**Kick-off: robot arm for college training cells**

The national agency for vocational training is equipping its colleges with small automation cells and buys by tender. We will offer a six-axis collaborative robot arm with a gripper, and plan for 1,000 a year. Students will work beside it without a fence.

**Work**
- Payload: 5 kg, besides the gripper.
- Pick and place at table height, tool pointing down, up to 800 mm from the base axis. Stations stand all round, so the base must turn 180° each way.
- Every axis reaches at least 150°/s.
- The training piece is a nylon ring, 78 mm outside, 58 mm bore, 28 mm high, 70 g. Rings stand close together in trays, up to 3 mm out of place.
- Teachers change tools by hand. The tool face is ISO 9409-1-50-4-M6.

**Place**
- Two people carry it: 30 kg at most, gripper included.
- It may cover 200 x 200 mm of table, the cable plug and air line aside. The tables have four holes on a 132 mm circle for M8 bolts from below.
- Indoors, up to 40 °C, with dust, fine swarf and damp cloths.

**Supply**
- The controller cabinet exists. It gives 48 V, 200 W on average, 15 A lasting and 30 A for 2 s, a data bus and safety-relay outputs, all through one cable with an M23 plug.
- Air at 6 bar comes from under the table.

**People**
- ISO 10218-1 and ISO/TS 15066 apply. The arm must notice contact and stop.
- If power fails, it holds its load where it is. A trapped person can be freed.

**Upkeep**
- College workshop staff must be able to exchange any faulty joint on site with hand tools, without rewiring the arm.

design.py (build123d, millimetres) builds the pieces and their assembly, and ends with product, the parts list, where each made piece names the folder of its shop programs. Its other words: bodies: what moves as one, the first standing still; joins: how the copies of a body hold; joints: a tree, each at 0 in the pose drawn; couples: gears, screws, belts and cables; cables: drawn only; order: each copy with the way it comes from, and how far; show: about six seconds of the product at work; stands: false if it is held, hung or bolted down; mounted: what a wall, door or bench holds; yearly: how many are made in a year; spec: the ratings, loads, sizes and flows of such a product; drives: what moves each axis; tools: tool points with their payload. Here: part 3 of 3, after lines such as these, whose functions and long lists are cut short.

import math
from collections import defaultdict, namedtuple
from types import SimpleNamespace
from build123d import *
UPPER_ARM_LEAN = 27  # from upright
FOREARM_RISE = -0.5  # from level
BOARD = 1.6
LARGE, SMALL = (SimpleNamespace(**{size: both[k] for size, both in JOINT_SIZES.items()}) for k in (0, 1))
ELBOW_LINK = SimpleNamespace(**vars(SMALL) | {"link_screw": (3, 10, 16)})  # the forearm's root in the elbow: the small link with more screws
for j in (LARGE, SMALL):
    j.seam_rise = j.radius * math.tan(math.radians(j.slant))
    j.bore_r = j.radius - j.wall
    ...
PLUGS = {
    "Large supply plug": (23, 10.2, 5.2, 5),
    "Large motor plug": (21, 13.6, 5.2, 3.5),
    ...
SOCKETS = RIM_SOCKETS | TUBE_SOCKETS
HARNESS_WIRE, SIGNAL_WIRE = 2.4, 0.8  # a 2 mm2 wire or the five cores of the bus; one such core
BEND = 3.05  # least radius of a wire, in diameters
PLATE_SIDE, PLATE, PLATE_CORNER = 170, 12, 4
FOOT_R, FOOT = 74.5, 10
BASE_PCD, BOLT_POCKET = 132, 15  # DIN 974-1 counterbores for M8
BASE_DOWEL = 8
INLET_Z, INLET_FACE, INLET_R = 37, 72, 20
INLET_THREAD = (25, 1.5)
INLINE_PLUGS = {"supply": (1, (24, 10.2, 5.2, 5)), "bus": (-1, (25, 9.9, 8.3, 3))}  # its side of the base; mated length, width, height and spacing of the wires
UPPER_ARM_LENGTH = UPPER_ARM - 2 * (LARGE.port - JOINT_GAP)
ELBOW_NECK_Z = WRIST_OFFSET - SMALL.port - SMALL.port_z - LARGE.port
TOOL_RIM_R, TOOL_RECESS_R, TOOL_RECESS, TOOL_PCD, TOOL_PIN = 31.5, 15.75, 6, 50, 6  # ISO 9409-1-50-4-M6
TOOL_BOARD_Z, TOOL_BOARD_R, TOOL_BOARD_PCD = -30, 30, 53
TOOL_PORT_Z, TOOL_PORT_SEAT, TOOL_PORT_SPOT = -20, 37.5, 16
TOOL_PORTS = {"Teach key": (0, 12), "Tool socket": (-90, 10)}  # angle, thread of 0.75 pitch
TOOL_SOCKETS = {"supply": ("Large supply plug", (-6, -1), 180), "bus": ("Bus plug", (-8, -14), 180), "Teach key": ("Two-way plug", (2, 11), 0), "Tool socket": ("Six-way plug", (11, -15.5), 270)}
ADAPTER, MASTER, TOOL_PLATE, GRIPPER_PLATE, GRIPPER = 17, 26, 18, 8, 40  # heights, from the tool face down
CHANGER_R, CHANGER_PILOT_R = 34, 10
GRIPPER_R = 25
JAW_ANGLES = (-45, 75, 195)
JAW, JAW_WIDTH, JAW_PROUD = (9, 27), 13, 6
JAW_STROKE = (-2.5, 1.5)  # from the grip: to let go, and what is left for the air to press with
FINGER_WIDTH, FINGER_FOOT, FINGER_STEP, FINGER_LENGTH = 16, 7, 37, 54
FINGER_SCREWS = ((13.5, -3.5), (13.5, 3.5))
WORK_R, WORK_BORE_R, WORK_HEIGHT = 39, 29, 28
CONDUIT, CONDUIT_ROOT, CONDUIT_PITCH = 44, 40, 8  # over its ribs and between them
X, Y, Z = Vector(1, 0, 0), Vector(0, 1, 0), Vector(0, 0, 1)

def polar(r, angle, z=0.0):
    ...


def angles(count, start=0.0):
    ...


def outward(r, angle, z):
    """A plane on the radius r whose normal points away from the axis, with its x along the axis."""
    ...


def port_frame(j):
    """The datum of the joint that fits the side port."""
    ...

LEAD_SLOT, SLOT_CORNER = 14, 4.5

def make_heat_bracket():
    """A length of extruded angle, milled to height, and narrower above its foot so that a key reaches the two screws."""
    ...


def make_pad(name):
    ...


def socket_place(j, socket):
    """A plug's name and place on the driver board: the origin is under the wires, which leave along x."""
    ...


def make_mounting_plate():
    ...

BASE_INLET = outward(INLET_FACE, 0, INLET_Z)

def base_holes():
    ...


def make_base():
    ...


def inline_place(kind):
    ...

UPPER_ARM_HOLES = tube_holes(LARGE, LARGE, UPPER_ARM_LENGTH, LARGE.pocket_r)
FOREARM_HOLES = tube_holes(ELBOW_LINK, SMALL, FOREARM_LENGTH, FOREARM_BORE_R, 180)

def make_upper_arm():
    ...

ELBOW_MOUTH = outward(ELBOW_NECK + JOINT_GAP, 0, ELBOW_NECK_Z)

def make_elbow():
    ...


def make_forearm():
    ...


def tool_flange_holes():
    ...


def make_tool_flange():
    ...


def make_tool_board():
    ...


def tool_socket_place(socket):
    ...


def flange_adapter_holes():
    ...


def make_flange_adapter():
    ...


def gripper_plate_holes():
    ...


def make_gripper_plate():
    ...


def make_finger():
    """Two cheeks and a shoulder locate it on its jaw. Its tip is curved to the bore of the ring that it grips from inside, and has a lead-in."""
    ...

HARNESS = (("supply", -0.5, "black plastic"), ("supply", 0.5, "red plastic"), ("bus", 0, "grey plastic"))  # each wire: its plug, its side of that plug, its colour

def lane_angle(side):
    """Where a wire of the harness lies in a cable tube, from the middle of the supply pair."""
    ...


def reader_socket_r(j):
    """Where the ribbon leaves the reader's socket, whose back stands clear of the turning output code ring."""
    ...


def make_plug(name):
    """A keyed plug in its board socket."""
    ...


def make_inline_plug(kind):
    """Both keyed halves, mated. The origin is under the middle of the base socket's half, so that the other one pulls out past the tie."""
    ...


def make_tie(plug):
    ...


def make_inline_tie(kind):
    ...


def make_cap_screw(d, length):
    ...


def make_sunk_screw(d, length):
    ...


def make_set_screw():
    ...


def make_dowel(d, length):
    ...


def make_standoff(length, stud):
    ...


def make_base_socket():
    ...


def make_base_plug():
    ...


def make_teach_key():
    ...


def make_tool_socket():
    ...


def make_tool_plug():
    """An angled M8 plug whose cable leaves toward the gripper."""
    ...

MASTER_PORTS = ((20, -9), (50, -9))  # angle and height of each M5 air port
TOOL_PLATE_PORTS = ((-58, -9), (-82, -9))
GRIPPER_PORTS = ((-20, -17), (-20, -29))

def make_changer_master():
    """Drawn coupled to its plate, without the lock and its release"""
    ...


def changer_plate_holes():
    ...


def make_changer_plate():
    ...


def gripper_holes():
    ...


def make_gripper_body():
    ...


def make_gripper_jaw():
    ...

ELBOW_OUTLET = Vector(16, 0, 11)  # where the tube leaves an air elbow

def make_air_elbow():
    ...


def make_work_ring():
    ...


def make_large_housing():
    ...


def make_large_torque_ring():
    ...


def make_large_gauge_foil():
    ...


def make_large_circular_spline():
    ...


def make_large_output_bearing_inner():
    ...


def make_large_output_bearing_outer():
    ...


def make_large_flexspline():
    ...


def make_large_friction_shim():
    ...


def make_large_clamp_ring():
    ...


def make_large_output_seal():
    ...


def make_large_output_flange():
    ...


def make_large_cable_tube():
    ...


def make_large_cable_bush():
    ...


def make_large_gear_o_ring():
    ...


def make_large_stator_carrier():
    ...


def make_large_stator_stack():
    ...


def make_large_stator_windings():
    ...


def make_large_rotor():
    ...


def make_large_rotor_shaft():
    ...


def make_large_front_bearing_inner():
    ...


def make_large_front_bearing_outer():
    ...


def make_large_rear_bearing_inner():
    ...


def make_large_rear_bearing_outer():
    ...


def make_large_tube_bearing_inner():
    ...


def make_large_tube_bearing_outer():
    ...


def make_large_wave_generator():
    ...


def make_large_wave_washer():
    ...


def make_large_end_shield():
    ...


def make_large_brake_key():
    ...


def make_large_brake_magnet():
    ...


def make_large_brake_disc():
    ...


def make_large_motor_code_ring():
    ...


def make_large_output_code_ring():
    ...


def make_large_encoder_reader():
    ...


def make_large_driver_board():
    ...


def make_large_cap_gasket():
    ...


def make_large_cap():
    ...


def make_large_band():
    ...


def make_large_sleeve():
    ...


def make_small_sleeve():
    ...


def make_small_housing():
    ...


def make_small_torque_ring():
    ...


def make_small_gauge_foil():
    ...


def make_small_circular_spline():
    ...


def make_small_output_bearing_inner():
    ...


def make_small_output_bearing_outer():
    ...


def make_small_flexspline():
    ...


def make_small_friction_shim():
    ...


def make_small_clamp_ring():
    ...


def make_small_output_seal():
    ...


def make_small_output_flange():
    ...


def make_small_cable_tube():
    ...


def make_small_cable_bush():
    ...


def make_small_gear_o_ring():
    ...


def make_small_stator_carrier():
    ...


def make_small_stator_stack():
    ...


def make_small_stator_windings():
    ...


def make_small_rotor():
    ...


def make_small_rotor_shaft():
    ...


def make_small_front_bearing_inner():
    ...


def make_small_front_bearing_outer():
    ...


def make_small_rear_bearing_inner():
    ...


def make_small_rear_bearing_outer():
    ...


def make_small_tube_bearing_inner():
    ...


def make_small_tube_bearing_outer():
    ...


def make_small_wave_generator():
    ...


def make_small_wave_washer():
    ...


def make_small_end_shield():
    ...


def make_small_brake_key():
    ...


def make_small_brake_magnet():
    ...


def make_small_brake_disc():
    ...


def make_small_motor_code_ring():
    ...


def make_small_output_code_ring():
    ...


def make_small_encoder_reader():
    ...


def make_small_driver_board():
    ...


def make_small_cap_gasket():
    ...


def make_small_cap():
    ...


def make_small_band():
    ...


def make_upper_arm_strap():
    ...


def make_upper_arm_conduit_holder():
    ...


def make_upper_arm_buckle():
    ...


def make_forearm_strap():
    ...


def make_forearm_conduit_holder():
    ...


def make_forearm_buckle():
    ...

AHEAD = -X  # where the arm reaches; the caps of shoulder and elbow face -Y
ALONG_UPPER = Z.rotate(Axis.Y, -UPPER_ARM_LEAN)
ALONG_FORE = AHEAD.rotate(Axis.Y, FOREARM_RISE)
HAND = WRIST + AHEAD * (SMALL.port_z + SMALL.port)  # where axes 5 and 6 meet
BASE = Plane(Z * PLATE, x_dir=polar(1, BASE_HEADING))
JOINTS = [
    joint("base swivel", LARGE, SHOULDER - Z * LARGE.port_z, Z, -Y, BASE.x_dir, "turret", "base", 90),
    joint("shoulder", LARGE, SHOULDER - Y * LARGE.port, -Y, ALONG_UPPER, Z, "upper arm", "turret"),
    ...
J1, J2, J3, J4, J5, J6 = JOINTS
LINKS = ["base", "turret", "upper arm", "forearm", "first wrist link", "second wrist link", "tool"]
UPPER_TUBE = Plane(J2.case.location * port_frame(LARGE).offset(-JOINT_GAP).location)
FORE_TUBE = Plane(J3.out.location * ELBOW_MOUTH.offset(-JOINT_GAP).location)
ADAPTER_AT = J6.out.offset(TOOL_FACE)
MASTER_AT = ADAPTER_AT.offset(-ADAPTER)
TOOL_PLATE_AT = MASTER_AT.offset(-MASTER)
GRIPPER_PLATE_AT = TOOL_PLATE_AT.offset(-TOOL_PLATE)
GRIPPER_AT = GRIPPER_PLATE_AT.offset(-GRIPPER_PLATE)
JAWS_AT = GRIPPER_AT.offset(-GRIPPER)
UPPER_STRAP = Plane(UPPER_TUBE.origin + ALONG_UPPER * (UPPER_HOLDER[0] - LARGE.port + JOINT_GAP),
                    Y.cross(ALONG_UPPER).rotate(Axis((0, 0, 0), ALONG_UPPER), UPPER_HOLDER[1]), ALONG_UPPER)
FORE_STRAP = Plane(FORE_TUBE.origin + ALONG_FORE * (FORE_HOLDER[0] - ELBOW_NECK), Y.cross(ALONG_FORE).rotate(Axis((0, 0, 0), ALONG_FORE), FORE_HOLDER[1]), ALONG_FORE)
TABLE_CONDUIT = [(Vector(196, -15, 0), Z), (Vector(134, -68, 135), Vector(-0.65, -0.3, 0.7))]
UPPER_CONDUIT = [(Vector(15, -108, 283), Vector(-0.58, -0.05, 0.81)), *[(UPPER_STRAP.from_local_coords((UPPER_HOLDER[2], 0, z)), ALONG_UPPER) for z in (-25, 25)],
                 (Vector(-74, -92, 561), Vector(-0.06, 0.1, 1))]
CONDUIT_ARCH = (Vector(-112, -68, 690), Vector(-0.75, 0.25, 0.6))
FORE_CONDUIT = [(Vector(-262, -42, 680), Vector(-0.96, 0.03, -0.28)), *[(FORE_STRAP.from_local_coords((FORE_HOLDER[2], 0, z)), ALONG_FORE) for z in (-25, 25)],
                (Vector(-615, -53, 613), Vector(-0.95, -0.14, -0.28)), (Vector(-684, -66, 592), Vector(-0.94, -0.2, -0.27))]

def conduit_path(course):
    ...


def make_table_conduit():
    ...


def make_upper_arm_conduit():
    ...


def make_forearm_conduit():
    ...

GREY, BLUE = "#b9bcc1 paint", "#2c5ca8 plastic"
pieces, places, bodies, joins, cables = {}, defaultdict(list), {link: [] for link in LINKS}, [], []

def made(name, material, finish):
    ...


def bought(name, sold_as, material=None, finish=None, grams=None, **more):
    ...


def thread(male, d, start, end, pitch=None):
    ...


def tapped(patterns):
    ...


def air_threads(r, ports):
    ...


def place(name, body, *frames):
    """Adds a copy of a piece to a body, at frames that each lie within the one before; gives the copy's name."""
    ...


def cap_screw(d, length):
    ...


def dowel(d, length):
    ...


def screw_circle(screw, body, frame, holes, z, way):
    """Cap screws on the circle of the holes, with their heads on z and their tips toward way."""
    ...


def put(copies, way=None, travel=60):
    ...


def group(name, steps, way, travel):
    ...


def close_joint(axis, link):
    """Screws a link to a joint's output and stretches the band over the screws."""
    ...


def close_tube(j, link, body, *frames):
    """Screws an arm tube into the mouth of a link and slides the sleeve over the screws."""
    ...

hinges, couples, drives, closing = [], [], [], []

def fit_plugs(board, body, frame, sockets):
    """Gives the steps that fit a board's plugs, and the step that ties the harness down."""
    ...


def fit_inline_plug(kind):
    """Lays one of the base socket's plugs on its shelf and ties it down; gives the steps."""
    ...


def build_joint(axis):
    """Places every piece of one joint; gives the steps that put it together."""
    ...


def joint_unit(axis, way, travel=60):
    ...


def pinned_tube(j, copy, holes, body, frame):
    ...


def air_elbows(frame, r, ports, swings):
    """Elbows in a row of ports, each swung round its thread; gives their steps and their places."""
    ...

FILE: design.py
def conduit_length(name, body, grams):
    return place(bought(f"{name} conduit", f"flexible corrugated hose NW36, its length at the {name.lower()}", "PA12", "black plastic", grams, flexible=True), body)


def strap_on(name, body, frame, tube, buckle_angle, grams):
    sold_as = f"conduit holder NW36 with strap clamp for the {name.lower()}"
    unit = [place(bought(f"{name} strap", sold_as, "rubber-lined webbing", "black rubber", 25), body, frame),
            place(bought(f"{name} conduit holder", sold_as, "PA6", "black plastic", 75), body, frame),
            place(bought(f"{name} buckle", sold_as, "stainless steel", "stainless steel", 15), body, frame, Rot(180, 0, buckle_angle))]
    conduit = conduit_length(name, body, grams)
    joins.extend([[unit[0], tube, "clamp"], [unit[1], conduit, "clamp"]])
    return [{"put": unit[:1], "in_place": "wound"}, put(unit[1], frame.x_dir), put(unit[2], Plane(places[f"{name} buckle"][0] * Rot(0, 0, 30)).x_dir, 15),
            {"put": [conduit], "in_place": "threaded"}]


# ---------------------------------------------------------------- order of assembly, from the base out
# Cap screws are class 12.9, link screws 10.9. They go in with medium threadlocker; those of flexspline, output flange and links are tightened to their full torque.
# Only the screws of the PC-ABS caps, which threadlocker would crack, go in dry, at 0.3 N m.
# A joint is built and tested on the bench with the length of harness that runs through its tube. As it meets its neighbour, that length's two free plugs are drawn
# up the neighbour's cable way and plugged in. The caps stay off until the whole arm is wired and tied.
# Every length is finished with its plugs beforehand: they are 11.5 across at most, and pass the 13 bore of driver, tube and flange one after the other, before the slit bush goes in.
# The base socket is screwed in with its leads turning free. The turret then hangs 150 over the base while its length of harness is plugged to them, and its loop sinks in as it is set down.
plate = place(made("Mounting plate", "aluminium 6061-T6", "aluminium"), "base", BASE.offset(-PLATE))
base_dowels = [place(dowel(BASE_DOWEL, 16), "base", BASE, Pos(polar(BASE_PCD / 2, a, -10))) for a in angles(2, 90)]
base_socket = place(bought("Base socket", "hybrid panel socket M23, 48 V 30 A with five signal pins, M25x1.5 thread, with leads", "brass", "blackened steel", 60,
                           threads=[thread(True, INLET_THREAD[0], Z * 0, Z * -10, INLET_THREAD[1]), thread(True, 23, Z * 6, Z * 18, 1)]), "base", BASE, BASE_INLET)
base_plug = place(bought("Base plug", "hybrid cable plug M23, 48 V 30 A with five signal pins", "zinc", "nickel", 110, threads=[thread(False, 23, Z * 6, Z * 18, 1)]), "base", BASE, BASE_INLET)
upper_tube = place(made("Upper arm", "aluminium A356", GREY), "upper arm", UPPER_TUBE)
fore_tube = place(made("Forearm", "aluminium 6061-T6", GREY), "forearm", FORE_TUBE)
joins.extend([copy, plate, "press"] for copy in base_dowels)  # m6 in H7, drawn at the nominal size

order = [
    put(plate), put(base_dowels, Z), put(place(made("Base", "aluminium A356", GREY), "base", BASE), Z),
    put(screw_circle((8, 20), "base", BASE, base_holes()[0], FOOT, -1), Z, 100), put(base_socket, BASE.x_dir), put(base_plug, BASE.x_dir),
    *fit_inline_plug("supply"), *fit_inline_plug("bus"),
    *group("turret", [*build_joint(J1), *joint_unit(J2, -Y), *close_joint(J2, "Large housing-1")], Z, 60), *close_joint(J1, "Base-1"),
    *pinned_tube(LARGE, upper_tube, UPPER_ARM_HOLES, "upper arm", UPPER_TUBE), *close_tube(LARGE, "Large housing-2", "upper arm", J2.case, port_frame(LARGE)),
    *joint_unit(J3, ALONG_UPPER), *close_tube(LARGE, "Large housing-3", "upper arm", J3.case, port_frame(LARGE)),
    put(place(made("Elbow", "aluminium A356", GREY), "forearm", J3.out), Y), *close_joint(J3, "Elbow-1"),
    *pinned_tube(SMALL, fore_tube, FOREARM_HOLES, "forearm", FORE_TUBE), *close_tube(ELBOW_LINK, "Elbow-1", "forearm", J3.out, ELBOW_MOUTH),
    *joint_unit(J4, ALONG_FORE), *close_tube(SMALL, "Small housing-1", "forearm", J4.case, port_frame(SMALL)),
    *joint_unit(J5, -Y), *close_joint(J4, "Small housing-2"),
    *joint_unit(J6, AHEAD), *close_joint(J5, "Small housing-3"),
]

tool_flange = place(made("Tool flange", "aluminium 6061-T6", "#1d1e24 paint"), "tool", J6.out)
tool_board = place(made("Tool board", "FR4", "green"), "tool", J6.out, Pos(0, 0, TOOL_BOARD_Z))
KEY_AT, SOCKET_AT = (Plane(J6.out.location * outward(TOOL_PORT_SEAT, angle, TOOL_PORT_Z).location) for angle, _ in TOOL_PORTS.values())
teach_key = place(bought("Teach key", "sealed push button 12 mm, momentary, 2 A", "stainless steel", "stainless steel", 8, threads=[thread(True, 12, Z * 0, Z * -10, 0.75)]), "tool", KEY_AT)
tool_socket = place(bought("Tool socket", "panel socket M8, 6 pins, 30 V 1.5 A", "brass", "nickel", 6,
                           threads=[thread(True, 10, Z * 0, Z * -12, 0.75), thread(False, 8, Z * 3, Z * -4, 1)]), "tool", SOCKET_AT)
tool_plug = place(bought("Tool plug", "angled cable plug M8, 6 pins, 30 V 1.5 A", "PA66", "black plastic", 6, threads=[thread(True, 8, Z * 3, Z * -3, 1)]), "tool", SOCKET_AT)
tool_board_steps, tool_ties = fit_plugs(tool_board, "tool", J6.out, [tool_socket_place(s) for s in TOOL_SOCKETS])
order += [
    *group("tool flange", [put(tool_flange), *group("tool board", [*tool_board_steps, tool_ties], Z, 60),
                           put(screw_circle((2.5, 6), "tool", J6.out, tool_flange_holes()[2], TOOL_BOARD_Z + BOARD, -1), Z),
                           put(teach_key, KEY_AT.z_dir), put(tool_socket, SOCKET_AT.z_dir)], -Z, 60),
    *close_joint(J6, tool_flange), *closing,
]

CHANGER, GRIPPER_UNIT = "manual tool changer 68, two air ways, 10 kg", "three-jaw pneumatic gripper, cylinder bore 32, 6 bar, 4 mm a jaw"
adapter = place(made("Flange adapter", "aluminium 6061-T6", "aluminium"), "tool", ADAPTER_AT)
tool_pin = place(dowel(TOOL_PIN, 20), "tool", ADAPTER_AT, Pos(TOOL_PCD / 2, 0, -14))
changer = [place(bought("Changer master", CHANGER, "aluminium", "#2b2826 paint", 260, threads=air_threads(CHANGER_R, MASTER_PORTS)), "tool", MASTER_AT),
           place(bought("Changer plate", CHANGER, "aluminium", "aluminium", 150, threads=tapped(changer_plate_holes()) + air_threads(CHANGER_R, TOOL_PLATE_PORTS)), "tool", TOOL_PLATE_AT)]
gripper = place(bought("Gripper body", GRIPPER_UNIT, "aluminium", "aluminium", 190, threads=tapped(gripper_holes()) + air_threads(GRIPPER_R, GRIPPER_PORTS)), "tool", GRIPPER_AT)
joins.append([tool_pin, adapter, "press"])  # m6 in H7, drawn at the nominal size
jaws, fingers, finger_screws, slides = [], [], [], []
for number, angle in enumerate(JAW_ANGLES, 1):
    jaw, at = f"jaw {number}", Plane(JAWS_AT.location * Rot(0, 0, angle))
    jaws.append(place(bought("Gripper jaw", GRIPPER_UNIT, "steel", "blackened steel", 20,
                             threads=[thread(False, 3, (x, y, -JAW_PROUD), (x, y, 6.5 - JAW_PROUD)) for x, y in FINGER_SCREWS]), jaw, at))
    fingers.append(place(made("Finger", "aluminium 6061-T6", "#24448f paint"), jaw, at.offset(-JAW_PROUD)))
    finger_screws += [place(cap_screw(3, 12), jaw, at, Pos(x, y, -JAW_PROUD - FINGER_FOOT), Rot(180, 0, 0)) for x, y in FINGER_SCREWS]
    slides.append({"name": jaw, "type": "slide", "on": "tool", "moves": jaw, "at": at.from_local_coords((sum(JAW) / 2, 0, 3)), "axis": at.x_dir, "range": list(JAW_STROKE),
                   "after": {"work": WORK_HEIGHT}})
    drives.append({"joint": jaw, "by": [gripper, jaws[-1]], "rated": 80, "peak": 95, "speed": 60})  # one piston moves all three jaws
work_ring = place(bought("Work ring", "turned nylon ring 78 x 58 x 28", "PA6", "#efe6d0 plastic", 68, prop=True), "work", JAWS_AT.offset(-JAW_PROUD - FINGER_STEP))
work = {"name": "work", "type": "slide", "on": "tool", "moves": "work", "at": places["Work ring"][0].position, "axis": -Z, "range": [0, WORK_HEIGHT],
        "comes_out": True, "holds_by": [fingers[0], work_ring]}  # the air presses the fingers into its bore
master_steps, master_elbows = air_elbows(MASTER_AT, CHANGER_R, MASTER_PORTS, (50, 25))
plate_steps, plate_elbows = air_elbows(TOOL_PLATE_AT, CHANGER_R, TOOL_PLATE_PORTS, (165, 170))
gripper_steps, gripper_elbows = air_elbows(GRIPPER_AT, GRIPPER_R, GRIPPER_PORTS, (90, 90))

order += [
    *group("adapter", [put(adapter), put(tool_pin, Z)], -Z, 40), put(screw_circle((6, 16), "tool", ADAPTER_AT, flange_adapter_holes()[0], 9 - ADAPTER, 1), -Z),
    put(changer, -Z), put(screw_circle((5, 25), "tool", MASTER_AT, flange_adapter_holes()[2], 10 - MASTER, 1), -Z, 80),
    *group("gripper", [put([gripper, *jaws]), put(place(made("Gripper plate", "aluminium 6061-T6", "aluminium"), "tool", GRIPPER_PLATE_AT), Z),
                       put(screw_circle((4, 10), "tool", GRIPPER_PLATE_AT, gripper_plate_holes()[1], -4.5, -1), Z)], -Z, 40),
    put(screw_circle((4, 16), "tool", GRIPPER_PLATE_AT, gripper_plate_holes()[0], -GRIPPER_PLATE, 1), -Z, 80),
    put(fingers, -Z), put(finger_screws, -Z, 80), *master_steps, *plate_steps, *gripper_steps, put(tool_plug, SOCKET_AT.z_dir),
    {"put": [conduit_length("Table", "base", 30)], "in_place": "threaded"},
    *strap_on("Upper arm", "upper arm", UPPER_STRAP, upper_tube, 62, 50), *strap_on("Forearm", "forearm", FORE_STRAP, fore_tube, 200, 85),
    put(work_ring, -Z),
]


# ================================================================ cables
def bent(body, frame, points, radius):
    """Points and directions of a cable along straight runs in a frame, with a bend of the radius at each corner."""
    points = [frame.from_local_coords(Vector(p)) for p in points]
    ways = [(b - a).normalized() for a, b in zip(points, points[1:])]
    run = [[body, points[0], ways[0]]]
    for corner, before, after in zip(points[1:], ways, ways[1:]):
        reach = radius * math.tan(math.radians(before.get_angle(after)) / 2)
        run += [[body, corner - before * reach, before], [body, corner + after * reach, after]]
    run.append([body, points[-1], ways[-1]])
    return [point for k, point in enumerate(run) if k == 0 or (point[1] - run[k - 1][1]).length > 0.05]


def backward(run):
    return [[body, point, -way] for body, point, way in run[::-1]]


def cable(d, finish, *runs):
    cables.append({"d": d, "finish": finish, "through": [point for run in runs for point in run]})


def wire_end(plug_place, side=0.0):
    name, at = plug_place
    return at.from_local_coords((0, side * PLUGS[name][3], PLUGS[name][2] / 2))


def down_the_edge(j, socket, side, z):
    """From a socket of the driver straight on over the board's edge, and down to z."""
    plug_place = socket_place(j, socket)
    end, way = wire_end(plug_place, side), plug_place[1].x_dir
    corner = end + way * (math.sqrt(j.lead_r**2 - end.cross(way).Z ** 2) - end.dot(way))
    return [end, corner, Vector(corner.X, corner.Y, z)]


LAY_STEP, LAY_STEPS = 45, 5  # the wires are laid 225 degrees round each other and back, which leaves length for more than a turn each way


def through_tube(axis, kind, side):
    """From the driver down the cable tube and out of the bush in the output flange."""
    j, plug_angle = axis.size, SOCKETS["tube supply"][1]
    angle, bush = plug_angle + lane_angle(side), axis.case.to_local_coords(axis.out.from_local_coords(polar(1, axis.bush_angle - plug_angle)))
    end, twist, drop = wire_end(socket_place(j, f"tube {kind}"), side), math.degrees(math.atan2(bush.Y, bush.X)), (j.shaft_end - j.bearing_z) / (2 * LAY_STEPS)
    run = bent(axis.case_body, axis.case, [end, *(polar(j.lane_r, angle, z) for z in (end.Z, j.shaft_end))], BEND * HARNESS_WIRE)
    for k in range(1, 2 * LAY_STEPS):
        turn, sense = angle + twist * k / (2 * LAY_STEPS) + LAY_STEP * (LAY_STEPS - abs(k - LAY_STEPS)), (k < LAY_STEPS) - (k > LAY_STEPS)
        point, way = polar(j.lane_r, turn, j.shaft_end - k * drop), polar(j.lane_r * math.radians(sense * LAY_STEP + twist / (2 * LAY_STEPS)), turn + 90, -drop)
        run += bent(axis.case_body if sense > 0 else axis.out_body, axis.case, [point, point + way], 0)[:1]
    return run + bent(axis.out_body, axis.case, [polar(j.lane_r, angle + twist, z) for z in (j.bearing_z, j.pocket_z - 1.5)], 0)


def through_port(axis, kind, side):
    """From the driver past the motor and out through the window to the side port."""
    points = down_the_edge(axis.size, f"port {kind}", side, axis.size.port_z - 2)
    return bent(axis.case_body, axis.case, [*points, points[-1] + X * (BEND * HARNESS_WIRE + 0.3)], BEND * HARNESS_WIRE)


def inline_ends(kind, side):
    """Where a wire enters an inline plug from the base socket, and where it leaves for the first joint."""
    length, _, height, spacing = INLINE_PLUGS[kind][1]
    return [inline_place(kind).from_local_coords((share * length, side * spacing, height / 2)) for share in (0.25, -0.75)]


def socket_lead(kind, side):
    pin, end = BASE_INLET.from_local_coords((4 if kind == "bus" else -2, -8 * side, -16)), inline_ends(kind, side)[0]
    return bent("base", BASE, [pin, (44 + 4 * side, pin.Y, pin.Z), (22 + 4 * side, end.Y, end.Z), end], BASE_LOOP_BEND)


BASE_LOOP, BASE_LOOP_Z, BASE_LOOP_BEND = (-36, 28), 10, 10  # its two ends and its lowest run


def base_loop(kind, side):
    """200 of wire hang in the base between the inline plug and the first joint's bush."""
    start, bush = inline_ends(kind, side)[1], BASE.to_local_coords(through_tube(J1, kind, side)[-1][1])
    (back, front), y, inset = BASE_LOOP, INLINE_PLUGS[kind][0] * 12 + 5 * side, 4 * side
    points = [start, (back + 4, start.Y, start.Z), (back, y, BASE_LOOP_Z), (front + inset, y, BASE_LOOP_Z), (front + inset, y / 2, 34 + inset), (bush.X, bush.Y, 48 + inset), (bush.X, bush.Y, 62)]
    return bent("base", BASE, points, BASE_LOOP_BEND)


def service_loop(kind, side, lane):
    """One turn round the tool flange's room, so that its board is plugged and tied before the flange is pushed on."""
    start, end = J6.out.to_local_coords(through_tube(J6, kind, side)[-1][1]), wire_end(tool_socket_place(kind), side)
    r, z = 16.5 + 2.7 * lane, -13 + start.X
    return bent("tool", J6.out, [start, (start.X, start.Y, z), (r, 1.5 - 2.7 * lane, -12.5), (r, r, -15), (2 - r, r, -21), (2 - r, end.Y, end.Z), end], BEND * HARNESS_WIRE)[1:]


# Rails: four lines of 48 V come from the one supply in the controller's cabinet through the base socket, with a common 0 V.
#   Drive, 15 A lasting and 30 A for 2 s, behind a contactor and an electronic fuse: the six bridges and the tool's 24 V, 0.5 A (which has a 1 A fuse of its own).
#     Every plug, wire and plane along the arm bears this current. One large axis takes 9 A at its rating and top speed and 21 A at its peak, a small one 2.5 and 6 A;
#     the controller plans each move within the rail's limit. The cabinet's chopper takes braking energy from 51 V.
#   Logic, 0.2 A, never switched: each board steps it down to 3.3 V, 0.1 A for its controller, CAN, encoders and gauges.
#   Enable, 0.1 A, from the safety relay: each driver steps it down to 12 V, the only supply of its gate drivers. It also switches each brake coil's feed on.
#   Release, 0.8 A, from the safety relay: the only supply of the six brake coils, which are held open at half voltage. It also switches each 12 V converter on.
# Stop, category 1: the cabinet's stop button drops the two-channel safety relay. At its first contact the motors stop the arm (0.25 s from full speed, 40 mm at the
#   tool from 1 m/s) and hold it while the brakes close. After 0.5 s its delayed contacts open drive, enable and release; a trip of the fuse opens them at once.
#   Either enable or release alone, without software, cuts each brake coil off against a 66 V clamp, so that the springs close it in about 20 ms, and takes the gate drive
#   away about 0.1 s later. A motor can feed the drive rail only, so it can keep neither line alive.
#   With the gates off its 43 V stay under that rail. Each driver also measures the rail and shuts its bridge at 55 V; 1.2 mF and seven suppressor diodes take the rest.
# Freeing a person: release alone opens no brake. The cabinet's hold-to-run key feeds all three lines, and the arm carries its own weight and yields to a hand at 10 deg/s.
#   If the drive rail has failed, the axis chosen on the pendant first shorts its motor through the three low switches, which holds the loaded arm to 10 deg/s.
#   Only then does its brake open, and it closes again once the axis has sunk 0.2 degrees: the tool sinks 6 mm at most at each press.
# Harness: red drive, black 0 V and a grey five-core bus (CAN pair, logic, enable, release) run from the base socket from driver to driver, and on to the tool board.
#   Each end is tied to its board behind the plug, and each length that twists is gripped again by the bush in the output flange.
# In each joint: three phase wires from the driver's bridge to the motor (9 A rated and 22 A peak on axes 1 to 3; 3.6 A and 8 A on axes 4 to 6), a pair to the
#   thermistor in its winding, two wires from the pulsed brake output to the brake, a six-core ribbon to the encoder reader and a four-core ribbon to the gauge bridge.
#   The driver slows its axis from 70 C in winding or bridge, and stops it at 85 C. Ribbons and pairs are drawn round, at their thickness
# Tool: two wires from the tool board to the teach key and a six-core ribbon to the tool socket.
# Air: a 5/2 valve under the table gives 6 bar to one of two tubes and vents the other; they run through the conduit and the changer to the gripper.
#   The air ways inside changer and gripper are not drawn
for number, (kind, side, colour) in enumerate(HARNESS):
    lane = Y * (3 * number - 3)
    for run in (
        (socket_lead(kind, side),),
        (base_loop(kind, side), backward(through_tube(J1, kind, side))),
        (through_port(J1, kind, side), backward(through_tube(J2, kind, side))),
        (through_port(J2, kind, side), [["upper arm", UPPER_TUBE.offset(UPPER_ARM_LENGTH / 2).origin + lane, ALONG_UPPER]], backward(through_port(J3, kind, side))),
        (through_tube(J3, kind, side), bent("forearm", J3.out, [lane - Z * 30, lane + Z * ELBOW_NECK_Z, lane + ELBOW_MOUTH.origin], 20), backward(through_port(J4, kind, side))),
        (through_tube(J4, kind, side), backward(through_port(J5, kind, side))),
        (through_tube(J5, kind, side), backward(through_port(J6, kind, side))),
        (through_tube(J6, kind, side), service_loop(kind, side, number)),
    ):
        cable(HARNESS_WIRE, colour, *run)


def lead(axis, d, colour, points, inward=None):
    """A wire within a joint; inward is the angle and the radius of a last run toward the axis."""
    if inward:
        points = [*points, points[-1] - polar(axis.size.lead_r - inward[1], inward[0])]
    cable(d, colour, bent(axis.case_body, axis.case, points, BEND * d))


for axis in JOINTS:
    j, slot = axis.size, SOCKETS["motor"][1]
    winding_z, to_winding = j.stack_top + j.winding - 1.7, (slot, j.stator_r - j.stator_rim)
    for side, colour in ((-1, "yellow plastic"), (0, "blue plastic"), (1, "brown plastic")):
        lead(axis, j.phase_wire, colour, down_the_edge(j, "motor", side, winding_z), to_winding)
    beside = slot + math.degrees(math.asin((LEAD_SLOT / 2 - SIGNAL_WIRE) / j.lead_r))
    lead(axis, SIGNAL_WIRE, "white plastic", [*down_the_edge(j, "thermistor", 0, j.reader_z), *(polar(j.lead_r, beside, z) for z in (j.shield_top, winding_z))], to_winding)
    for side, colour in ((-0.5, "red plastic"), (0.5, "black plastic")):
        lead(axis, SIGNAL_WIRE, colour, down_the_edge(j, "brake", side, j.shield_top + j.brake - 2.5), (SOCKETS["brake"][1], j.brake_r))
    lead(axis, SIGNAL_WIRE, "grey plastic", down_the_edge(j, "encoder", 0, j.reader_z + BOARD + 1.5), (SOCKETS["encoder"][1], reader_socket_r(j)))
    beside = math.degrees(math.asin((j.cable_way / 2 - 1.3) / j.lead_r))
    lead(axis, SIGNAL_WIRE, "orange plastic", [*down_the_edge(j, "gauge", 0, j.reader_z), *(polar(j.lead_r, beside, z) for z in (j.carrier_top - 2, j.gauge_end - 2)),
                                               polar(j.gauge_r[1] + 0.3, 0, j.gauge_end - 2)])

for socket, back, side, colour in (("Teach key", 16, -0.5, "white plastic"), ("Teach key", 16, 0.5, "black plastic"), ("Tool socket", 12, 0, "grey plastic")):
    plug_place, seat = tool_socket_place(socket), TOOL_PORTS[socket][0]
    start, end = polar(TOOL_PORT_SEAT - back, seat, TOOL_PORT_Z) + polar(4 * side, seat + 90), wire_end(plug_place, side)
    cable(SIGNAL_WIRE, colour, bent("tool", J6.out, [start, start - polar(1, seat)], 0), bent("tool", J6.out, [end + plug_place[1].x_dir / 2, end], 0))

cable(4, "black rubber", bent("tool", SOCKET_AT, [(-14, 0, 17), (-30, 0, 17), (-42, 0, 24), (-60, 0, 24), (-60, 0, CHANGER_R + 10 - TOOL_PORT_SEAT)], 13))


def along_conduit(body, course):
    path = conduit_path(course)
    return [[body, path @ (k / 8), path % (k / 8)] for k in range(9)]


def air_end(seat):
    return bent("tool", seat, [ELBOW_OUTLET - X * 9, ELBOW_OUTLET + X], 0)


CONDUIT_RUN = [*along_conduit("base", TABLE_CONDUIT), *along_conduit("upper arm", UPPER_CONDUIT), ["forearm", *CONDUIT_ARCH], *along_conduit("forearm", FORE_CONDUIT)]
cable(CONDUIT_ROOT, "black plastic", CONDUIT_RUN)
cable(12, "dark grey rubber", bent("base", BASE, [(INLET_FACE + 60, 0, INLET_Z), (INLET_FACE + 103, 0, INLET_Z), (INLET_FACE + 108, 8, -PLATE)], 40))
for k, colour in enumerate(("white plastic", "#2a55c8 plastic")):
    lane = Vector(0, -5, 4) * k
    loop = [*([body, point + lane, way] for body, point, way in CONDUIT_RUN), ["second wrist link", HAND + Vector(-70, 10, 40) + lane, Vector(0, -1, -0.2)],
            ["second wrist link", HAND + Vector(-5, -62, -35) + lane, Vector(0.6, -0.05, -0.8)]]
    cable(4, colour, loop, backward(air_end(master_elbows[k])))
    cable(4, ("white plastic", "black plastic")[k], air_end(plate_elbows[k]), backward(air_end(gripper_elbows[k])))

ELBOW_BEND = 90 - UPPER_ARM_LEAN - FOREARM_RISE  # from the stretched arm, which folds 160 degrees each way
# The ranges are the bare arm's; with the conduit and air tubes strapped on, the controller is set to less
axes = [{"name": axis.name, "type": "hinge", "on": LINKS[k], "moves": LINKS[k + 1], "at": axis.case.offset(axis.size.bearing_z + 8).origin, "axis": axis.case.z_dir,
         "range": [-160 - ELBOW_BEND, 160 - ELBOW_BEND] if axis is J3 else [-360, 360]} for k, axis in enumerate(JOINTS)]


def copies(name, piece):
    return [location * piece for location in places[name]]


if __name__ == "__main__":
    assembly = Compound(children=[
        *copies("Mounting plate", make_mounting_plate()),  # Mounting plate
        *copies("Dowel 8x16", make_dowel(8, 16)),  # Dowel 8x16
        *copies("Base socket", make_base_socket()),  # Base socket
        *copies("Base plug", make_base_plug()),  # Base plug
        *copies("Upper arm", make_upper_arm()),  # Upper arm
        *copies("Forearm", make_forearm()),  # Forearm
        *copies("Base", make_base()),  # Base
        *copies("Cap screw M8x20", make_cap_screw(8, 20)),  # Cap screw M8x20
        *copies("Inline supply plug", make_inline_plug("supply")),  # Inline supply plug
        *copies("Inline bus plug", make_inline_plug("bus")),  # Inline bus plug
        *copies("Inline supply tie", make_inline_tie("supply")),  # Inline supply tie
        *copies("Inline bus tie", make_inline_tie("bus")),  # Inline bus tie
        *copies("Large housing", make_large_housing()),  # Large housing
        *copies("Large torque ring", make_large_torque_ring()),  # Large torque ring
        *copies("Large gauge foil", make_large_gauge_foil()),  # Large gauge foil
        *copies("Large circular spline", make_large_circular_spline()),  # Large circular spline
        *copies("Cap screw M4x16", make_cap_screw(4, 16)),  # Cap screw M4x16
        *copies("Large output bearing inner", make_large_output_bearing_inner()),  # Large output bearing inner
        *copies("Large output bearing outer", make_large_output_bearing_outer()),  # Large output bearing outer
        *copies("Large flexspline", make_large_flexspline()),  # Large flexspline
        *copies("Large friction shim", make_large_friction_shim()),  # Large friction shim
        *copies("Large clamp ring", make_large_clamp_ring()),  # Large clamp ring
        *copies("Cap screw M6x16", make_cap_screw(6, 16)),  # Cap screw M6x16
        *copies("Cap screw M4x20", make_cap_screw(4, 20)),  # Cap screw M4x20
        *copies("Large output seal", make_large_output_seal()),  # Large output seal
        *copies("Large output flange", make_large_output_flange()),  # Large output flange
        *copies("Large cable tube", make_large_cable_tube()),  # Large cable tube
        *copies("Large cable bush", make_large_cable_bush()),  # Large cable bush
        *copies("Dowel 4x10", make_dowel(4, 10)),  # Dowel 4x10
        *copies("Cap screw M5x16", make_cap_screw(5, 16)),  # Cap screw M5x16
        *copies("Dowel 4x12", make_dowel(4, 12)),  # Dowel 4x12
        *copies("Large gear O-ring", make_large_gear_o_ring()),  # Large gear O-ring
        *copies("Large stator carrier", make_large_stator_carrier()),  # Large stator carrier
        *copies("Large stator stack", make_large_stator_stack()),  # Large stator stack
        *copies("Large stator windings", make_large_stator_windings()),  # Large stator windings
        *copies("Large rotor", make_large_rotor()),  # Large rotor
        *copies("Large rotor shaft", make_large_rotor_shaft()),  # Large rotor shaft
        *copies("Large front bearing inner", make_large_front_bearing_inner()),  # Large front bearing inner
        *copies("Large front bearing outer", make_large_front_bearing_outer()),  # Large front bearing outer
        *copies("Large rear bearing inner", make_large_rear_bearing_inner()),  # Large rear bearing inner
        *copies("Large rear bearing outer", make_large_rear_bearing_outer()),  # Large rear bearing outer
        *copies("Large tube bearing inner", make_large_tube_bearing_inner()),  # Large tube bearing inner
        *copies("Large tube bearing outer", make_large_tube_bearing_outer()),  # Large tube bearing outer
        *copies("Large wave generator", make_large_wave_generator()),  # Large wave generator
        *copies("Cap screw M3x12", make_cap_screw(3, 12)),  # Cap screw M3x12
        *copies("Large wave washer", make_large_wave_washer()),  # Large wave washer
        *copies("Large end shield", make_large_end_shield()),  # Large end shield
        *copies("Large brake key", make_large_brake_key()),  # Large brake key
        *copies("Large brake magnet", make_large_brake_magnet()),  # Large brake magnet
        *copies("Large brake disc", make_large_brake_disc()),  # Large brake disc
        *copies("Cap screw M3x16", make_cap_screw(3, 16)),  # Cap screw M3x16
        *copies("Cap screw M4x12", make_cap_screw(4, 12)),  # Cap screw M4x12
        *copies("Large motor code ring", make_large_motor_code_ring()),  # Large motor code ring
        *copies("Large output code ring", make_large_output_code_ring()),  # Large output code ring
        *copies("Set screw", make_set_screw()),  # Set screw
        *copies("Large encoder reader", make_large_encoder_reader()),  # Large encoder reader
        *copies("Large driver board", make_large_driver_board()),  # Large driver board
        *copies("Heat bracket", make_heat_bracket()),  # Heat bracket
        *copies("Switch pad", make_pad("Switch pad")),  # Switch pad
        *copies("Shunt pad", make_pad("Shunt pad")),  # Shunt pad
        *copies("Large cap gasket", make_large_cap_gasket()),  # Large cap gasket
        *copies("Large cap", make_large_cap()),  # Large cap
        *copies("Cap screw M3x6", make_cap_screw(3, 6)),  # Cap screw M3x6
        *copies("Standoff M3x22+10", make_standoff(22, 10)),  # Standoff M3x22+10
        *copies("Standoff M3x32+10", make_standoff(32, 10)),  # Standoff M3x32+10
        *copies("Standoff M3x8+6", make_standoff(8, 6)),  # Standoff M3x8+6
        *copies("Large supply plug", make_plug("Large supply plug")),  # Large supply plug
        *copies("Two-way plug", make_plug("Two-way plug")),  # Two-way plug
        *copies("Bus plug", make_plug("Bus plug")),  # Bus plug
        *copies("Supply tie", make_tie("Large supply plug")),  # Supply tie
        *copies("Bus tie", make_tie("Bus plug")),  # Bus tie
        *copies("Three-way plug", make_plug("Three-way plug")),  # Three-way plug
        *copies("Four-way plug", make_plug("Four-way plug")),  # Four-way plug
        *copies("Six-way plug", make_plug("Six-way plug")),  # Six-way plug
        *copies("Large motor plug", make_plug("Large motor plug")),  # Large motor plug
        *copies("Standoff M3x6+6", make_standoff(6, 6)),  # Standoff M3x6+6
        *copies("Link screw M4x12", make_sunk_screw(4, 12)),  # Link screw M4x12
        *copies("Large band", make_large_band()),  # Large band
        *copies("Large sleeve", make_large_sleeve()),  # Large sleeve
        *copies("Elbow", make_elbow()),  # Elbow
        *copies("Link screw M3x10", make_sunk_screw(3, 10)),  # Link screw M3x10
        *copies("Small sleeve", make_small_sleeve()),  # Small sleeve
        *copies("Small housing", make_small_housing()),  # Small housing
        *copies("Small torque ring", make_small_torque_ring()),  # Small torque ring
        *copies("Small gauge foil", make_small_gauge_foil()),  # Small gauge foil
        *copies("Small circular spline", make_small_circular_spline()),  # Small circular spline
        *copies("Small output bearing inner", make_small_output_bearing_inner()),  # Small output bearing inner
        *copies("Small output bearing outer", make_small_output_bearing_outer()),  # Small output bearing outer
        *copies("Small flexspline", make_small_flexspline()),  # Small flexspline
        *copies("Small friction shim", make_small_friction_shim()),  # Small friction shim
        *copies("Small clamp ring", make_small_clamp_ring()),  # Small clamp ring
        *copies("Cap screw M3x10", make_cap_screw(3, 10)),  # Cap screw M3x10
        *copies("Cap screw M2.5x16", make_cap_screw(2.5, 16)),  # Cap screw M2.5x16
        *copies("Small output seal", make_small_output_seal()),  # Small output seal
        *copies("Small output flange", make_small_output_flange()),  # Small output flange
        *copies("Small cable tube", make_small_cable_tube()),  # Small cable tube
        *copies("Small cable bush", make_small_cable_bush()),  # Small cable bush
        *copies("Dowel 3x8", make_dowel(3, 8)),  # Dowel 3x8
        *copies("Dowel 3x10", make_dowel(3, 10)),  # Dowel 3x10
        *copies("Small gear O-ring", make_small_gear_o_ring()),  # Small gear O-ring
        *copies("Small stator carrier", make_small_stator_carrier()),  # Small stator carrier
        *copies("Small stator stack", make_small_stator_stack()),  # Small stator stack
        *copies("Small stator windings", make_small_stator_windings()),  # Small stator windings
        *copies("Small rotor", make_small_rotor()),  # Small rotor
        *copies("Small rotor shaft", make_small_rotor_shaft()),  # Small rotor shaft
        *copies("Small front bearing inner", make_small_front_bearing_inner()),  # Small front bearing inner
        *copies("Small front bearing outer", make_small_front_bearing_outer()),  # Small front bearing outer
        *copies("Small rear bearing inner", make_small_rear_bearing_inner()),  # Small rear bearing inner
        *copies("Small rear bearing outer", make_small_rear_bearing_outer()),  # Small rear bearing outer
        *copies("Small tube bearing inner", make_small_tube_bearing_inner()),  # Small tube bearing inner
        *copies("Small tube bearing outer", make_small_tube_bearing_outer()),  # Small tube bearing outer
        *copies("Small wave generator", make_small_wave_generator()),  # Small wave generator
        *copies("Cap screw M2x8", make_cap_screw(2, 8)),  # Cap screw M2x8
        *copies("Small wave washer", make_small_wave_washer()),  # Small wave washer
        *copies("Small end shield", make_small_end_shield()),  # Small end shield
        *copies("Small brake key", make_small_brake_key()),  # Small brake key
        *copies("Small brake magnet", make_small_brake_magnet()),  # Small brake magnet
        *copies("Small brake disc", make_small_brake_disc()),  # Small brake disc
        *copies("Cap screw M2.5x12", make_cap_screw(2.5, 12)),  # Cap screw M2.5x12
        *copies("Cap screw M2.5x8", make_cap_screw(2.5, 8)),  # Cap screw M2.5x8
        *copies("Small motor code ring", make_small_motor_code_ring()),  # Small motor code ring
        *copies("Small output code ring", make_small_output_code_ring()),  # Small output code ring
        *copies("Small encoder reader", make_small_encoder_reader()),  # Small encoder reader
        *copies("Small driver board", make_small_driver_board()),  # Small driver board
        *copies("Small cap gasket", make_small_cap_gasket()),  # Small cap gasket
        *copies("Small cap", make_small_cap()),  # Small cap
        *copies("Standoff M3x18+10", make_standoff(18, 10)),  # Standoff M3x18+10
        *copies("Standoff M3x28+10", make_standoff(28, 10)),  # Standoff M3x28+10
        *copies("Small band", make_small_band()),  # Small band
        *copies("Tool flange", make_tool_flange()),  # Tool flange
        *copies("Tool board", make_tool_board()),  # Tool board
        *copies("Teach key", make_teach_key()),  # Teach key
        *copies("Tool socket", make_tool_socket()),  # Tool socket
        *copies("Tool plug", make_tool_plug()),  # Tool plug
        *copies("Cap screw M2.5x6", make_cap_screw(2.5, 6)),  # Cap screw M2.5x6
        *copies("Flange adapter", make_flange_adapter()),  # Flange adapter
        *copies("Dowel 6x20", make_dowel(6, 20)),  # Dowel 6x20
        *copies("Changer master", make_changer_master()),  # Changer master
        *copies("Changer plate", make_changer_plate()),  # Changer plate
        *copies("Gripper body", make_gripper_body()),  # Gripper body
        *copies("Gripper jaw", make_gripper_jaw()),  # Gripper jaw
        *copies("Finger", make_finger()),  # Finger
        *copies("Work ring", make_work_ring()),  # Work ring
        *copies("Air elbow", make_air_elbow()),  # Air elbow
        *copies("Cap screw M5x25", make_cap_screw(5, 25)),  # Cap screw M5x25
        *copies("Gripper plate", make_gripper_plate()),  # Gripper plate
        *copies("Cap screw M4x10", make_cap_screw(4, 10)),  # Cap screw M4x10
        *copies("Upper arm strap", make_upper_arm_strap()),  # Upper arm strap
        *copies("Upper arm conduit holder", make_upper_arm_conduit_holder()),  # Upper arm conduit holder
        *copies("Upper arm buckle", make_upper_arm_buckle()),  # Upper arm buckle
        *copies("Forearm strap", make_forearm_strap()),  # Forearm strap
        *copies("Forearm conduit holder", make_forearm_conduit_holder()),  # Forearm conduit holder
        *copies("Forearm buckle", make_forearm_buckle()),  # Forearm buckle
        *copies("Table conduit", make_table_conduit()),  # Table conduit
        *copies("Upper arm conduit", make_upper_arm_conduit()),  # Upper arm conduit
        *copies("Forearm conduit", make_forearm_conduit()),  # Forearm conduit
    ])

GRIP, LET_GO = ({slide["name"]: stroke for slide in slides} for stroke in (0, JAW_STROKE[0]))
product = {
    "name": "Six-axis collaborative robot arm, 5 kg, with three-jaw gripper",
    "yearly": 1000,
    "pieces": pieces,
    "bodies": bodies,
    "joins": joins,
    "joints": axes + hinges + slides + [work],
    "couples": couples,
    "drives": drives,
    "tools": [{"on": tool_flange, "at": ADAPTER_AT.origin, "payload_kg": 5}],
    "cables": cables,
    "order": order,
    "show": [
        {"move": {"shoulder": -22, "elbow": 4, "wrist 1": -18}, "seconds": 1},
        {"move": {"base swivel": -100, "wrist 2": 45, "wrist 3": -45}, "seconds": 1.5},
        {"move": {"shoulder": 4, "elbow": 26, "wrist 1": 30, "wrist 2": 0, "wrist 3": -90}, "seconds": 1.2},
        {"move": LET_GO, "seconds": 0.3},
        {"move": GRIP, "seconds": 0.3},
        {"move": {axis.name: 0 for axis in JOINTS}, "seconds": 2.2},
    ],
    "stands": False,
    "mounted": [plate],
    "spec": {"grams": 25200, "volts": 48, "watts": 200, "mates": [[tool_flange, "PCD 50"]]},  # 23 kg of arm; plate, gripper and holders are estimated at 2.2 kg
}
